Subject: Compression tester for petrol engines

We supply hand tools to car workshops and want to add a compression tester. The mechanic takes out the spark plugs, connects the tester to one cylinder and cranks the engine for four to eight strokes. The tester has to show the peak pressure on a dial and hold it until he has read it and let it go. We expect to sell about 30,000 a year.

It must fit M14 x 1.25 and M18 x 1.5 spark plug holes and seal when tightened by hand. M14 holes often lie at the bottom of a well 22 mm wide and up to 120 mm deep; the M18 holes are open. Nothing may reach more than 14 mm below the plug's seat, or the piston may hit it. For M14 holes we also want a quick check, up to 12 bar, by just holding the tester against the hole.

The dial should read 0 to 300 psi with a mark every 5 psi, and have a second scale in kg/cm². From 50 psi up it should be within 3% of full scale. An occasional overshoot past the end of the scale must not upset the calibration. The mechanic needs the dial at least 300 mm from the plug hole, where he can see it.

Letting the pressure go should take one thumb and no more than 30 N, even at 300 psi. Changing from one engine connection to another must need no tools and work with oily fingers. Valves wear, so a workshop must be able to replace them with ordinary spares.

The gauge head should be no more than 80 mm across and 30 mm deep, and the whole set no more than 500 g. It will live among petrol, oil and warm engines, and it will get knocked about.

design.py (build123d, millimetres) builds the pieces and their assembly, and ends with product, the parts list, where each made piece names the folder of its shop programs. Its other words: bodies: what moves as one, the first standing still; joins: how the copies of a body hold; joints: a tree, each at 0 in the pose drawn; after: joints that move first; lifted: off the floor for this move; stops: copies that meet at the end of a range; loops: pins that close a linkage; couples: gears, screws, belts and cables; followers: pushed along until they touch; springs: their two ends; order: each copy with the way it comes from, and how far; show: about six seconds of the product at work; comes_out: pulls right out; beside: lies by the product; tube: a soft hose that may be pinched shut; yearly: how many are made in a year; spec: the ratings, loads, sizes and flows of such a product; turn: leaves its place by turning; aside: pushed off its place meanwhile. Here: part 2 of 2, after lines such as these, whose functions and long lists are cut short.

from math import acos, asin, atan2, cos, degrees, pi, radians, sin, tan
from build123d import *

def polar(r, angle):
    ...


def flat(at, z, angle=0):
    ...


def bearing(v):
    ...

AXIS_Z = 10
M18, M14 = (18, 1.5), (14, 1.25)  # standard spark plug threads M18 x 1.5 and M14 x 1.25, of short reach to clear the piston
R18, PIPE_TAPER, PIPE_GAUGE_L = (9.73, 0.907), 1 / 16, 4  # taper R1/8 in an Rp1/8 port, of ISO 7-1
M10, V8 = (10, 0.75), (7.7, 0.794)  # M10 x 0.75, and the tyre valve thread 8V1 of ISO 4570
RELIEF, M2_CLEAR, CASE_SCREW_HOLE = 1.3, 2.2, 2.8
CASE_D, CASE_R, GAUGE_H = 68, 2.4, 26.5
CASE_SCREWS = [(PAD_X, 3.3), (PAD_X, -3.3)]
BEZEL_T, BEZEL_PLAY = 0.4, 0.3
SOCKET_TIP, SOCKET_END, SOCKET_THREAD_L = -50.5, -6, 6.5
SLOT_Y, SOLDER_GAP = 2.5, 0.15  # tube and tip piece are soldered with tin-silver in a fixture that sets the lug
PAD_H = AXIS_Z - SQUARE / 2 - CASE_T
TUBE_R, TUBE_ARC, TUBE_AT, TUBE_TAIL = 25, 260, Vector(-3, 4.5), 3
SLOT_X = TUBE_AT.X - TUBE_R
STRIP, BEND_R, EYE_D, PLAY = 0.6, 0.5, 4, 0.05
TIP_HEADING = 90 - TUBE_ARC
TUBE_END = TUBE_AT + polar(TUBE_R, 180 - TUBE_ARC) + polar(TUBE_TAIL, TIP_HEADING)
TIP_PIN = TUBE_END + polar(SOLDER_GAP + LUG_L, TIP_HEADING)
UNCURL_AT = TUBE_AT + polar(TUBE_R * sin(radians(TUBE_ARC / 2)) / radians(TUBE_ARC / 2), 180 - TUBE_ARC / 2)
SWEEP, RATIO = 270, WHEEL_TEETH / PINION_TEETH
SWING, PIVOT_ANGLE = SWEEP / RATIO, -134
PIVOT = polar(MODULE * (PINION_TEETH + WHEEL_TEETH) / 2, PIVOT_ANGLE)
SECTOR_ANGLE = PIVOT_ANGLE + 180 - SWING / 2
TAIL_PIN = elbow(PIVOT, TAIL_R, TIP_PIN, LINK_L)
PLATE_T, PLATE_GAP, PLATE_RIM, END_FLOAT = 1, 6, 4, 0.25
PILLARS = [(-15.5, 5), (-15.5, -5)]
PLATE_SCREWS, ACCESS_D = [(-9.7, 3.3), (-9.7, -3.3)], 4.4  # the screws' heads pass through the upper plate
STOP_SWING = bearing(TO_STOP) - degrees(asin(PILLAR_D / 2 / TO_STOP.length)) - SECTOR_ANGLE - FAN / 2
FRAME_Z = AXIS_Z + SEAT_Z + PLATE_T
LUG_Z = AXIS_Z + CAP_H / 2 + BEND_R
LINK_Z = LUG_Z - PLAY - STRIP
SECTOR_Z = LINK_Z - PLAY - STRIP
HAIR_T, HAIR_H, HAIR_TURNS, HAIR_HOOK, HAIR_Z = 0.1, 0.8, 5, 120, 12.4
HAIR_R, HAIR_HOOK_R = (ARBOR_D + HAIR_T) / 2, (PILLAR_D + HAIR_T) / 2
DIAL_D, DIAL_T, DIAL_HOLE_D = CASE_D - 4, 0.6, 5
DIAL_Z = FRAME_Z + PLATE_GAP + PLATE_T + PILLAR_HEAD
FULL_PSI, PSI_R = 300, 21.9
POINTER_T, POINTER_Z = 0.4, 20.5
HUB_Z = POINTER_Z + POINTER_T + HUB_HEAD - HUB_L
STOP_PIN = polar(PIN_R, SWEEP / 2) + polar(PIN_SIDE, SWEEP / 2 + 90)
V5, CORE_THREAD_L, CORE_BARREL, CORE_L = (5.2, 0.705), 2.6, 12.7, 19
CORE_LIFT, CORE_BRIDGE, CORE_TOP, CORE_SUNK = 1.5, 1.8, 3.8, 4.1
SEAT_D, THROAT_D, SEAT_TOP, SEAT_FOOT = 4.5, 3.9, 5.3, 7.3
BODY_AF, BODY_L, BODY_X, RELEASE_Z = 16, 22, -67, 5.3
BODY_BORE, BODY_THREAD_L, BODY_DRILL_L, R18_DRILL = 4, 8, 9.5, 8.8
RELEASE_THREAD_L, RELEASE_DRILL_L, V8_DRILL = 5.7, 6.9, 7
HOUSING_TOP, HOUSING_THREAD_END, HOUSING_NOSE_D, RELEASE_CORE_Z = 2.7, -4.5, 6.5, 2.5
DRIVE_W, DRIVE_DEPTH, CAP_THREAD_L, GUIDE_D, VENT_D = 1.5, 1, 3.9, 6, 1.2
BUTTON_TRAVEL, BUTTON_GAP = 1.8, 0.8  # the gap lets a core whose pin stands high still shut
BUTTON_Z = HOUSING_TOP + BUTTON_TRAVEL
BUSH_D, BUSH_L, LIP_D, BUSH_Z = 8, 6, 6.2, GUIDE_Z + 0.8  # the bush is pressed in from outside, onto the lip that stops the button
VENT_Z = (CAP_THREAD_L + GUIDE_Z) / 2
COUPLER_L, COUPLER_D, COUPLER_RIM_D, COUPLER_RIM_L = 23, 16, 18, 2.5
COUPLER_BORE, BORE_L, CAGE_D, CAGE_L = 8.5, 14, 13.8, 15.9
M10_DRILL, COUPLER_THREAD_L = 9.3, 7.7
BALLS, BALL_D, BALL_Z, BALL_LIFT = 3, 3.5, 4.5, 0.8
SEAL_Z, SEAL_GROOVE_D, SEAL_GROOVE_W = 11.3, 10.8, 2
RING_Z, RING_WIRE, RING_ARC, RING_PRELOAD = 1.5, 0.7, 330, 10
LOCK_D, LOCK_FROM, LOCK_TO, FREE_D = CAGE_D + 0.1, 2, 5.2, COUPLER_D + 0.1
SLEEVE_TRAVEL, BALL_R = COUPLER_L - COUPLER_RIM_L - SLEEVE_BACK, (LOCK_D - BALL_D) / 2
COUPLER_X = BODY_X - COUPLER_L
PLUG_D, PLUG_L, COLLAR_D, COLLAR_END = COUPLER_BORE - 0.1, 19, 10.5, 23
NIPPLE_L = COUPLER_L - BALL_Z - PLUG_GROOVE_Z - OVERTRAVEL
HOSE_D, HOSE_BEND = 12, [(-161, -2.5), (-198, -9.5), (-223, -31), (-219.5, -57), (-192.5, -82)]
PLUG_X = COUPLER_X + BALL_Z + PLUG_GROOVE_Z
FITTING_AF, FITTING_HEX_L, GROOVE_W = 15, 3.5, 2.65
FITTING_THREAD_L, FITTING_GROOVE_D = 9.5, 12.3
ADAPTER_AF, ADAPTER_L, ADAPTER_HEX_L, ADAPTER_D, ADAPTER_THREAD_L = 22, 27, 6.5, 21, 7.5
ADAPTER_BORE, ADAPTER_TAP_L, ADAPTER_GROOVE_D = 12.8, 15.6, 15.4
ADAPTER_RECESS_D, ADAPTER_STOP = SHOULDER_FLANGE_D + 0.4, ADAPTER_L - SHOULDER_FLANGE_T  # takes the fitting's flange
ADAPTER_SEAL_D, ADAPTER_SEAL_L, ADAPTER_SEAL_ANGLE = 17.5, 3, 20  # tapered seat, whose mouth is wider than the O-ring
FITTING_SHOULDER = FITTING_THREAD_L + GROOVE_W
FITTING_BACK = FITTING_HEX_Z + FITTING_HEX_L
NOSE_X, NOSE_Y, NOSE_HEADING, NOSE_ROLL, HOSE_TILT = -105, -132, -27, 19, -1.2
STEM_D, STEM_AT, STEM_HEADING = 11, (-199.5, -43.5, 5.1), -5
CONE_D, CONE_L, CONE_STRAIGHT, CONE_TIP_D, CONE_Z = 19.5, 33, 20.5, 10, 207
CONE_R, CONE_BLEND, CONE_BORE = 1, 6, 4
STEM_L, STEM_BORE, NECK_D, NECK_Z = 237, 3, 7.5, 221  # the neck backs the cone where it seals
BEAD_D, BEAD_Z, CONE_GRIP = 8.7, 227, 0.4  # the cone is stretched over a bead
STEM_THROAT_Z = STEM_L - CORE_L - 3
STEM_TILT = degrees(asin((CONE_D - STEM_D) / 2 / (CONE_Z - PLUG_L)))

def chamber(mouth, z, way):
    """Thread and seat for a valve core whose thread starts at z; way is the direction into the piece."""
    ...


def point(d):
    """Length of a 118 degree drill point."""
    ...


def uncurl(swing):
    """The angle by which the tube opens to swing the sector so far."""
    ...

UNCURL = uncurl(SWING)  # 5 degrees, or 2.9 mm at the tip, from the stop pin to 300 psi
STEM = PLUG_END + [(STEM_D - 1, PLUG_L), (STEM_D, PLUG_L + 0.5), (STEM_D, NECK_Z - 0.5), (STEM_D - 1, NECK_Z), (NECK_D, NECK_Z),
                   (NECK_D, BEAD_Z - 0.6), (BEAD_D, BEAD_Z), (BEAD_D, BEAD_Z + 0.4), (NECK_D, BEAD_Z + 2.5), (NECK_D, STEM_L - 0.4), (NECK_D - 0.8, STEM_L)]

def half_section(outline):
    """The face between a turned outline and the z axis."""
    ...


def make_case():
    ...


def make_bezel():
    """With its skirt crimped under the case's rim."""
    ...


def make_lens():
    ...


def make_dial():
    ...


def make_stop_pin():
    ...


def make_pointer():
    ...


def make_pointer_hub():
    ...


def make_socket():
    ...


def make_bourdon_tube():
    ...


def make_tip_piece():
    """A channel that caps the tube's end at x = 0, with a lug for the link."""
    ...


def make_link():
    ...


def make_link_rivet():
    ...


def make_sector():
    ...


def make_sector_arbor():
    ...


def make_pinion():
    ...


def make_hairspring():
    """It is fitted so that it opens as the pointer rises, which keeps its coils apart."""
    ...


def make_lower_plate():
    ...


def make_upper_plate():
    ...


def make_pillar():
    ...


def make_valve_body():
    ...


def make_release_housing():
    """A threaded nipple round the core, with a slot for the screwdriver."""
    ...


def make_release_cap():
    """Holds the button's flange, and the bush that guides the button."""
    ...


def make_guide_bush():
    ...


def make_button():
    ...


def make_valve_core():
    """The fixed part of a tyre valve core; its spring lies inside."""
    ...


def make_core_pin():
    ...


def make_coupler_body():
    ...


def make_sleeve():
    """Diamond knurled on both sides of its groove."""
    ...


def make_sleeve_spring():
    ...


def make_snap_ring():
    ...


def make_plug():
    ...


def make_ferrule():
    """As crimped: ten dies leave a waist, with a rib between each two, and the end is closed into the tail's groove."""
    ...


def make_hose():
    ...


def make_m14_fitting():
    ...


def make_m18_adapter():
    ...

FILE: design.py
def make_rigid_stem():
    with BuildPart() as stem:
        revolve(half_section(STEM), Axis.Z)
        revolve(half_section(chamber(STEM_L, STEM_L - CORE_SUNK, -1) + [(THROAT_D, STEM_THROAT_Z), (0, STEM_THROAT_Z - point(THROAT_D))]), Axis.Z, mode=Mode.SUBTRACT)
        Hole(STEM_BORE / 2)
    return stem.part

def cone_form():
    with BuildPart() as cone:
        with BuildSketch(Plane.XZ) as section:
            with BuildLine():
                Polyline((CONE_TIP_D / 2, CONE_L), (0, CONE_L), (0, 0), (CONE_D / 2, 0), (CONE_D / 2, CONE_STRAIGHT))
                SagittaArc((CONE_D / 2, CONE_STRAIGHT), (CONE_TIP_D / 2, CONE_L), 0.6)
            make_face()
            fillet(section.vertices().sort_by_distance((CONE_D / 2, CONE_STRAIGHT))[0], CONE_BLEND)
            fillet(section.vertices().filter_by(lambda v: v.X > 0 and not 0.1 < v.Y < CONE_L - 0.1), CONE_R)
        revolve(axis=Axis.Z)
    return cone.part


def make_cone():
    grip = [(STEM_D - CONE_GRIP, 0)] + [(d - CONE_GRIP, z - CONE_Z) for d, z in STEM if z > CONE_Z]
    with BuildPart() as cone:
        add(cone_form())
        revolve(half_section(grip), Axis.Z, mode=Mode.SUBTRACT)
        Hole(CONE_BORE / 2)
    return cone.part


def make_screw(d, length, head_d, head_h):
    """ISO 7045 pan head screw."""
    with BuildPart() as screw:
        Cylinder(head_d / 2, head_h, align=(Align.CENTER, Align.CENTER, Align.MIN))
        fillet(screw.edges().sort_by(Axis.Z)[-1], head_h / 2)
        Cylinder(d / 2, length, align=(Align.CENTER, Align.CENTER, Align.MAX))
        with Locations((0, 0, head_h)), PolarLocations(0, 2, angular_range=180):
            Box(d, d / 4, head_h, mode=Mode.SUBTRACT)
    return screw.part


def make_o_ring(bore, cord):
    with BuildPart() as ring:
        Torus((bore + cord) / 2, cord / 2)
    return ring.part


def make_ball():
    with BuildPart() as ball:
        Sphere(BALL_D / 2)
    return ball.part


FLIP = Rot(180, 0, 0)
AT_BODY = Location((BODY_X, 0, AXIS_Z), (0, 90, 0))
AT_COUPLER = AT_BODY * Pos(Z=-COUPLER_L)
AT_PORT = Location((BODY_X + RELEASE_Z, -BODY_AF / 2, AXIS_Z), (90, 0, 0))
AT_RELEASE = AT_PORT * Pos(Z=RELEASE_CORE_Z) * FLIP
AT_PLUG = Location((PLUG_X, 0, AXIS_Z), (0, -90, 0))
AT_HOSE = Pos(Z=AXIS_Z) * Rot(X=HOSE_TILT)
AT_ADAPTER = AT_HOSE * Pos(NOSE_X, NOSE_Y) * Rot(Z=NOSE_HEADING) * Rot(Y=-90) * Rot(Z=30 + NOSE_ROLL)
AT_FITTING = AT_ADAPTER * Pos(Z=ADAPTER_STOP - FITTING_SHOULDER)
AT_CHECK = AT_FITTING * Pos(Z=CORE_SUNK)
AT_FERRULES = [AT_PLUG * Pos(Z=COLLAR_END), AT_FITTING * Pos(Z=FITTING_BACK)]
AT_STEM = Pos(STEM_AT) * Rot(Z=STEM_HEADING) * Rot(Y=90 - STEM_TILT)
AT_STEM_CHECK = AT_STEM * Pos(Z=STEM_L - CORE_SUNK) * FLIP
AT_BALLS = [AT_COUPLER * Pos(Z=BALL_Z) * Rot(Z=360 * k / BALLS) * Rot(Y=90) * Pos(Z=BALL_R) for k in range(BALLS)]

if __name__ == "__main__":
    core, core_pin, rivet = make_valve_core(), make_core_pin(), make_link_rivet()
    assembly = Compound(children=[
        Pos() * make_case(),  # Case-1
        Pos(Z=GAUGE_H) * FLIP * make_bezel(),  # Bezel-1
        Pos(Z=GAUGE_H - BEZEL_T) * FLIP * make_lens(),  # Lens-1
        Pos(Z=DIAL_Z) * make_dial(),  # Dial-1
        flat(STOP_PIN, DIAL_Z + DIAL_T) * make_stop_pin(),  # Stop pin-1
        Pos(Z=POINTER_Z) * Rot(Z=SWEEP / 2) * make_pointer(),  # Pointer-1

        Pos(Z=HUB_Z) * make_pointer_hub(),  # Pointer hub-1
        Pos(Z=AXIS_Z) * make_socket(),  # Socket-1
        Pos(Z=AXIS_Z) * make_bourdon_tube(),  # Bourdon tube-1
        flat(TUBE_END + polar(SOLDER_GAP, TIP_HEADING), AXIS_Z, TIP_HEADING) * make_tip_piece(),  # Tip piece-1
        flat(TIP_PIN, LINK_Z, bearing(TAIL_PIN - TIP_PIN)) * make_link(),  # Link-1
        flat(TIP_PIN, LUG_Z) * FLIP * rivet,  # Link rivet-1
        flat(TAIL_PIN, SECTOR_Z + STRIP) * rivet,  # Link rivet-2
        flat(PIVOT, SECTOR_Z, SECTOR_ANGLE) * make_sector(),  # Sector-1
        flat(PIVOT, FRAME_Z) * make_sector_arbor(),  # Sector arbor-1
        Pos(Z=FRAME_Z) * Rot(Z=PIVOT_ANGLE) * make_pinion(),  # Pinion-1
        Pos(Z=HAIR_Z) * FLIP * make_hairspring(),  # Hairspring-1
        Pos(Z=FRAME_Z - PLATE_T) * make_lower_plate(),  # Lower plate-1
        Pos(Z=FRAME_Z + PLATE_GAP) * make_upper_plate(),  # Upper plate-1
        *[flat(at, FRAME_Z) * make_pillar() for at in PILLARS],  # Pillar
        *[flat(at, FRAME_Z) * make_screw(2, 5, 4, 1.6) for at in PLATE_SCREWS],  # Movement screw
        *[flat(at, DIAL_Z + DIAL_T) * make_screw(2, 6, 4, 1.6) for at in PILLARS],  # Dial screw
        *[flat(at, PAD_H) * FLIP * make_screw(2.5, 5, 5, 2.1) for at in CASE_SCREWS],  # Case screw
        AT_BODY * make_valve_body(),  # Valve body-1
        AT_PORT * make_release_housing(),  # Release housing-1
        AT_PORT * make_release_cap(),  # Release cap-1
        AT_PORT * Pos(Z=BUSH_Z) * make_guide_bush(),  # Guide bush-1
        AT_PORT * Pos(Z=BUTTON_Z) * make_button(),  # Button-1
        AT_RELEASE * core,  # Release core-1
        AT_RELEASE * core_pin,  # Release pin-1
        AT_COUPLER * make_coupler_body(),  # Coupler body-1
        AT_COUPLER * make_sleeve(),  # Sleeve-1

        AT_COUPLER * Pos(Z=LOCK_TO) * make_sleeve_spring(),  # Sleeve spring-1
        AT_COUPLER * Pos(Z=RING_Z) * make_snap_ring(),  # Snap ring-1
        AT_COUPLER * Pos(Z=SEAL_Z) * make_o_ring(8, 1.5),  # Coupler O-ring-1
        *[at * make_ball() for at in AT_BALLS],  # Ball
        AT_PLUG * make_plug(),  # Plug-1
        *[at * make_ferrule() for at in AT_FERRULES],  # Ferrule
        Pos() * make_hose(),  # Hose-1
        AT_FITTING * make_m14_fitting(),  # M14 fitting-1
        AT_FITTING * Pos(Z=FITTING_SHOULDER - GROOVE_W / 2) * make_o_ring(12, 2.5),  # M14 O-ring-1
        AT_ADAPTER * make_m18_adapter(),  # M18 adapter-1
        AT_ADAPTER * Pos(Z=ADAPTER_THREAD_L + GROOVE_W / 2) * make_o_ring(15, 2.5),  # M18 O-ring-1
        AT_STEM * make_rigid_stem(),  # Rigid stem-1
        AT_STEM * Pos(Z=CONE_Z) * make_cone(),  # Cone-1
        *[at * core for at in (AT_CHECK, AT_STEM_CHECK)],  # Check core
        *[at * core_pin for at in (AT_CHECK, AT_STEM_CHECK)],  # Check pin
    ])


def way(at, sign=1):
    return list(Plane(at).z_dir * sign)


def made(folder, material, finish, **more):
    return {"folder": folder, "material": material, "finish": finish, **more}


def thread(size, male, start, end):
    return {"male": male, "d": size[0], "pitch": size[1], "from": start, "to": end}


def put(copy, side=None, travel=30):
    return {"put": [copy] if isinstance(copy, str) else copy, **({"from": side, "travel": travel} if side else {})}


def slide(name, on, at, travel, **more):
    return {"name": name, "type": "slide", "on": on, "moves": name, "at": list(at.position), "axis": way(at), "range": [0, travel], **more}


def hinge(name, on, at, z, **more):
    return {"name": name, "type": "hinge", "on": on, "moves": name, "at": [at.X, at.Y, z], "axis": UP, **more}


UP, DOWN, LEFT, RIGHT, FRONT, BACK = [0, 0, 1], [0, 0, -1], [-1, 0, 0], [1, 0, 0], [0, -1, 0], [0, 1, 0]
TURNED, SHEET = "brass C360", "brass C260"
RELEASE_CORE = {"bought": "tyre valve core 5V1, short, spring inside, NBR seat, 21 bar", "material": "brass", "finish": "nickel"}
CHECK_CORE = {"bought": "compression tester valve core 5V1, light spring inside, opens at 0.1 bar, FKM seat, 21 bar", "material": "brass", "finish": "nickel"}
CORE_THREAD = [thread(V5, True, [0, 0, 0], [0, 0, CORE_THREAD_L])]
TIP_IN, TIP_ABOUT = 22, [-36.5, 0, 40]  # the works go into the case tilted, inlet first, and level out as the square enters the window
SLANT = Vector(1, 0, 0).rotate(Axis.Y, -TIP_IN)
FULL_BAR = round(FULL_PSI / 14.5, 1)
INLET = list((AT_FITTING * Pos(X=1.6, Z=1)).position)
UNLOCKED = {"sleeve": SLEEVE_TRAVEL, **{f"ball {k + 1}": BALL_LIFT for k in range(BALLS)}}

product = {
    "name": "Compression tester",
    "yearly": 30000,
    "pieces": {
        "Case": made("case", "steel DC01", "black paint"),
        "Bezel": made("bezel", "steel DC01", "black paint", set=True),
        "Lens": made("lens", "acrylic", "clear"),
        "Dial": made("dial", "aluminium 5052-H32", "white paint", inside="black paint"),
        "Stop pin": made("stop_pin", SHEET, "brass", set=True),
        "Pointer": made("pointer", "aluminium 5052-H32", "black paint"),
        "Pointer hub": made("pointer_hub", SHEET, "nickel", set=True),
        "Socket": made("socket", TURNED, "brass", threads=[thread(R18, True, [SOCKET_TIP, 0, 0], [SOCKET_TIP + SOCKET_THREAD_L, 0, 0])]),
        "Bourdon tube": made("bourdon_tube", "phosphor bronze", "bronze", flexible=True),
        "Tip piece": made("tip_piece", SHEET, "brass"),
        "Link": made("link", SHEET, "brass"),
        "Link rivet": made("link_rivet", SHEET, "brass", set=True),
        "Sector": made("sector", SHEET, "brass"),
        "Sector arbor": made("sector_arbor", SHEET, "brass", set=True),
        "Pinion": made("pinion", TURNED, "brass"),
        "Hairspring": made("hairspring", "phosphor bronze", "bronze", flexible=True),
        "Lower plate": made("lower_plate", SHEET, "brass"),
        "Upper plate": made("upper_plate", SHEET, "brass"),
        "Pillar": made("pillar", SHEET, "brass", set=True),
        "Valve body": made("valve_body", TURNED, "nickel", threads=[
            thread(R18, False, [0, 0, BODY_L], [0, 0, BODY_L - BODY_THREAD_L]), thread(M10, True, [0, 0, -NIPPLE_L], [0, 0, -RELIEF]),
            thread(V8, False, [0, -BODY_AF / 2, RELEASE_Z], [0, RELEASE_THREAD_L - BODY_AF / 2, RELEASE_Z])]),
        "Release housing": made("release_housing", TURNED, "brass", threads=[thread(V8, True, [0, 0, HOUSING_TOP], [0, 0, HOUSING_THREAD_END])]),
        "Release cap": made("release_cap", TURNED, "nickel", threads=[thread(V8, False, [0, 0, 0], [0, 0, CAP_THREAD_L])]),
        "Button": made("button", TURNED, "nickel"),
        "Coupler body": made("coupler_body", TURNED, "nickel", threads=[thread(M10, False, [0, 0, COUPLER_L], [0, 0, COUPLER_L - COUPLER_THREAD_L])]),
        "Sleeve": made("sleeve", TURNED, "nickel"),
        "Sleeve spring": made("sleeve_spring", "stainless spring steel 301", "steel"),
        "Snap ring": made("snap_ring", "stainless spring steel 301", "steel", flexible=True),
        "Plug": made("plug", "free-cutting steel 11SMnPb30", "nickel"),
        "Ferrule": made("ferrule", SHEET, "brass", set=True),
        "M14 fitting": made("m14_fitting", TURNED, "brass", threads=[thread(M14, True, [0, 0, 0], [0, 0, FITTING_THREAD_L])]),
        "M18 adapter": made("m18_adapter", TURNED, "brass", threads=[thread(M14, False, [0, 0, ADAPTER_STOP - ADAPTER_SEAL_L], [0, 0, ADAPTER_L - ADAPTER_TAP_L])]),
        "Rigid stem": made("rigid_stem", "structural steel S355", "nickel"),
        "Cone": made("cone", "rubber NBR", "black rubber"),
        "Hose": {"bought": "braided NBR fuel hose 6 x 12, 30 bar working, 120 bar burst", "material": "rubber NBR", "finish": "black rubber", "tube": HOSE_D},
        "Release core": {**RELEASE_CORE, "threads": CORE_THREAD},
        "Release pin": RELEASE_CORE,
        "Check core": {**CHECK_CORE, "threads": CORE_THREAD},
        "Check pin": CHECK_CORE,
        "Guide bush": {"bought": "PTFE-lined bronze bush 6x8x6", "material": "phosphor bronze", "finish": "bronze"},
        "Ball": {"bought": f"BALL {BALL_D}"},
        "Coupler O-ring": {"bought": "ORING 8x1.5", "material": "rubber NBR"},
        "M14 O-ring": {"bought": "ORING 12x2.5", "material": "rubber NBR"},
        "M18 O-ring": {"bought": "ORING 15x2.5", "material": "rubber NBR"},
        "Movement screw": {"bought": "ISO7045 M2x5"},
        "Dial screw": {"bought": "ISO7045 M2x6"},
        "Case screw": {"bought": "ISO7045 M2.5x5"},
    },
    "bodies": {
        "frame": ["Socket-1"],
        "tube": ["Tip piece-1", "Link rivet-1"],
        "link": ["Link-1"],
        "sector": ["Sector-1", "Sector arbor-1", "Link rivet-2"],
        "pointer": ["Pinion-1", "Pointer hub-1", "Pointer-1"],
        "button": ["Button-1"],
        "release": ["Release pin-1"],
        "sleeve": ["Sleeve-1"],
        **{f"ball {k + 1}": [f"Ball-{k + 1}"] for k in range(BALLS)},
        "hose": ["Plug-1", "Ferrule-1", "Ferrule-2", "Hose-1", "M14 fitting-1", "M14 O-ring-1", "Check core-1"],
        "check": ["Check pin-1"],
        "adapter": ["M18 adapter-1", "M18 O-ring-1"],
        "stem check": ["Check pin-2"],
    },
    "joins": [
        ["Bourdon tube-1", "Socket-1", "solder"], ["Tip piece-1", "Bourdon tube-1", "solder"],
        ["Hairspring-1", "Pinion-1", "solder"], ["Hairspring-1", "Pillar-2", "solder"],
        *[[f"Pillar-{k}", f"{side} plate-1", "stake"] for k in (1, 2) for side in ("Lower", "Upper")],
        ["Link rivet-1", "Tip piece-1", "stake"], ["Link rivet-2", "Sector-1", "stake"], ["Sector arbor-1", "Sector-1", "stake"],
        ["Pointer hub-1", "Pointer-1", "stake"], ["Stop pin-1", "Dial-1", "stake"],
        ["Pinion-1", "Pointer hub-1", "press"],  # tapped onto its taper
        ["Bezel-1", "Case-1", "crimp"], ["Snap ring-1", "Coupler body-1", "snap"],
        ["Ferrule-1", "Hose-1", "crimp"], ["Ferrule-2", "Hose-1", "crimp"],
        ["Ferrule-1", "Plug-1", "crimp"], ["Ferrule-2", "M14 fitting-1", "crimp"],  # into the groove of each tail
        ["Guide bush-1", "Release cap-1", "press"],
        ["Plug-1", "Hose-1", "press"], ["M14 fitting-1", "Hose-1", "press"], ["Rigid stem-1", "Cone-1", "press"],  # rubber stretched over barbs
        *[[copy, "Valve body-1", "glue"] for copy in ("Socket-1", "Release housing-1", "Coupler body-1")],  # thread sealant
    ],
    "joints": [
        # The tube bends along its whole arc
        hinge("tube", "frame", UNCURL_AT, AXIS_Z, range=[0, uncurl(STOP_SWING)], flexes="Bourdon tube-1", holds_by="load"),
        hinge("link", "tube", TIP_PIN, LINK_Z),
        hinge("sector", "frame", PIVOT, SECTOR_Z),
        # The pinion runs in the plates; the hairspring, soldered at both ends, only takes up the play
        hinge("pointer", "frame", Vector(), HAIR_Z, range=[-RATIO * STOP_SWING, 0], holds_by="load", flexes="Hairspring-1"),
        # Button, sleeve and balls are also free to turn
        slide("button", "frame", AT_RELEASE, BUTTON_TRAVEL),
        slide("release", "frame", AT_RELEASE, CORE_LIFT),
        slide("sleeve", "frame", AT_COUPLER, SLEEVE_TRAVEL),
        *[slide(f"ball {k + 1}", "frame", at, BALL_LIFT, after={"sleeve": SLEEVE_TRAVEL}) for k, at in enumerate(AT_BALLS)],
        {"name": "hose", "type": "turn-slide", "on": "frame", "moves": "hose", "at": list(AT_PLUG.position), "axis": way(AT_PLUG),
         "range": {"slide": [0, PLUG_L], "turn": [-180, 180]}, "after": UNLOCKED, "comes_out": True, "lifted": True},
        slide("check", "hose", AT_CHECK, CORE_LIFT, holds_by="load"),
        slide("stem check", "frame", AT_STEM_CHECK, CORE_LIFT, holds_by="load"),
        {"name": "adapter", "type": "screw", "on": "hose", "moves": "adapter", "at": list(AT_ADAPTER.position), "axis": way(AT_ADAPTER, -1), "pitch": M14[1], "range": [0, 3600], "comes_out": True},
    ],
    "loops": [{"between": ["link", "sector"], "at": [TAIL_PIN.X, TAIL_PIN.Y, LINK_Z], "axis": UP}],
    "couples": [{"follows": "pointer", "drive": "sector", "ratio": -RATIO, "between": ["Pinion-1", "Sector-1"]}],
    "followers": [{"joint": "release", "between": ["Release pin-1", "Button-1"], "toward": -1}],
    "stops": [
        {"joint": "pointer", "at": 0, "between": ["Pointer-1", "Stop pin-1"]},
        {"joint": "pointer", "at": -RATIO * STOP_SWING, "between": ["Sector-1", "Pillar-2"]},
        {"joint": "button", "at": 0, "between": ["Button-1", "Release cap-1"]},
        {"joint": "button", "at": BUTTON_TRAVEL, "between": ["Button-1", "Release housing-1"]},
        {"joint": "sleeve", "at": 0, "between": ["Sleeve-1", "Snap ring-1"]},
        {"joint": "sleeve", "at": SLEEVE_TRAVEL, "between": ["Sleeve-1", "Coupler body-1"]},
    ],
    "springs": [
        {"copy": "Sleeve spring-1", "from": ["sleeve", [COUPLER_X + LOCK_TO, 0, AXIS_Z]], "to": ["frame", [COUPLER_X + CAGE_L, 0, AXIS_Z]]},
        {"copy": "Hairspring-1", "from": ["pointer", [0, -HAIR_R, HAIR_Z]], "to": ["frame", [PILLARS[1][0], PILLARS[1][1] - HAIR_HOOK_R, HAIR_Z]]},
        {"copy": "Bourdon tube-1", "from": ["frame", [SLOT_X, SLOT_Y, AXIS_Z]], "to": ["tube", [TUBE_END.X, TUBE_END.Y, AXIS_Z]]},
    ],
    "order": [
        {"group": "sector", "steps": [put("Sector arbor-1"), put("Sector-1", UP)]},
        {"group": "pinion", "steps": [put("Pinion-1"), put("Hairspring-1", DOWN)]},
        {"group": "movement", "steps": [put("Lower plate-1"), put(["Pillar-1", "Pillar-2"], UP), put("@pinion", UP), put("@sector", UP), put("Upper plate-1", UP)]},
        {"group": "works", "steps": [put("Socket-1"), put("Bourdon tube-1", BACK, 8), put("Tip piece-1", list(polar(1, TIP_HEADING)), 5), put("@movement", UP),
                                     put(["Movement screw-1", "Movement screw-2"], UP), put("Link-1", FRONT), put("Link rivet-1", DOWN), put("Link rivet-2", UP)]},
        put("Case-1"),
        {"put": ["@works"], "turn": {"at": TIP_ABOUT, "axis": FRONT, "angle": TIP_IN}, "path": [[0, -1, 0], list(SLANT * 11), [0, 0, 30]]},
        put(["Case screw-1", "Case screw-2"], DOWN),
        {"group": "dial", "steps": [put("Dial-1"), put("Stop pin-1", UP)]},
        put("@dial", UP), put(["Dial screw-1", "Dial screw-2"], UP),
        {"group": "pointer", "steps": [put("Pointer hub-1"), put("Pointer-1", UP)]},
        put("@pointer", UP), put("Lens-1", UP), put("Bezel-1", UP),
        put("Valve body-1", LEFT),
        put("Release housing-1", FRONT), put(["Release core-1", "Release pin-1"], FRONT),
        {"group": "release cap", "steps": [put("Release cap-1"), put("Guide bush-1", FRONT), put("Button-1", BACK)]},
        put("@release cap", FRONT),
        {"group": "coupler", "steps": [put("Coupler body-1"), put("Coupler O-ring-1", LEFT), *[put(f"Ball-{k + 1}", way(at), 10) for k, at in enumerate(AT_BALLS)],
                                       put("Sleeve spring-1", LEFT), put("Sleeve-1", LEFT),
                                       {**put("Snap ring-1", LEFT), "aside": {"Sleeve-1": [SLEEVE_TRAVEL, 0, 0]}}]},
        put("@coupler", LEFT),
        {"group": "hose", "steps": [put("Hose-1"), put("Ferrule-1", RIGHT), put("Plug-1", RIGHT), put("Ferrule-2", way(AT_FITTING, -1)), put("M14 fitting-1", way(AT_FITTING, -1)),
                                    *[put(copy, way(AT_FITTING, -1)) for copy in (["Check core-1", "Check pin-1"], "M14 O-ring-1", "M18 adapter-1", "M18 O-ring-1")]]},
        {**put("@hose", LEFT, PLUG_L), "aside": {"Sleeve-1": [SLEEVE_TRAVEL, 0, 0], **{f"Ball-{k + 1}": way(at, BALL_LIFT) for k, at in enumerate(AT_BALLS)}}},
        {"group": "rigid adapter", "steps": [put("Rigid stem-1"), put(["Check core-2", "Check pin-2"], way(AT_STEM)), put("Cone-1", way(AT_STEM))]},
        put("@rigid adapter", UP),
    ],
    "beside": ["Rigid stem-1", "Cone-1", "Check core-2", "Check pin-2"],  # the rigid adapter, which can take the hose's place in the coupler
    "show": [
        *[{"move": {"tube": share * UNCURL, "check": lift}, "seconds": 0.3} for share in (0.3, 0.5, 0.62, 0.68) for lift in (CORE_LIFT, 0)],
        {"move": {"button": BUTTON_TRAVEL}, "seconds": 0.5}, {"move": {"tube": 0}, "seconds": 1}, {"move": {"button": 0}, "seconds": 0.3},
        {"move": {"sleeve": SLEEVE_TRAVEL}, "seconds": 0.4}, {"move": UNLOCKED, "seconds": 0.1}, {"move": {"hose.slide": PLUG_L}, "seconds": 0.7},
        {"move": {"hose.slide": 0}, "seconds": 0.6}, {"move": {joint: 0 for joint in UNLOCKED if joint != "sleeve"}, "seconds": 0.1}, {"move": {"sleeve": 0}, "seconds": 0.3},
    ],
    "spec": {
        "grams": 480,
        "mates": [["M14 fitting-1", "M14x1.25"], ["M18 adapter-1", "M18x1.5"]],
        "loads": [{"in": copy, "bar": FULL_BAR} for copy in ("Bourdon tube-1", "Valve body-1", "Hose-1")],
        "work": [{"drive": "tube", "by": "fluid", "out": "pointer", "travel": RATIO * STOP_SWING}],  # the scale, and on to the overload stop
        "flows": [  # the bore is the width of the ring round a core's pin
            {"of": "air", "bar": FULL_BAR, "in": INLET, "out": list((AT_PORT * Pos(Y=-V8[0] / 2, Z=VENT_Z)).position),
             "open": {"check": CORE_LIFT, "button": BUTTON_TRAVEL}, "shut": {"check": CORE_LIFT, "button": 0}, "bore": 0.5},
            {"of": "air", "bar": FULL_BAR, "in": INLET, "out": [SLOT_X, TUBE_AT.Y, AXIS_Z], "open": {"check": CORE_LIFT}, "shut": {"check": 0}, "bore": 0.5},
        ],
    },
}
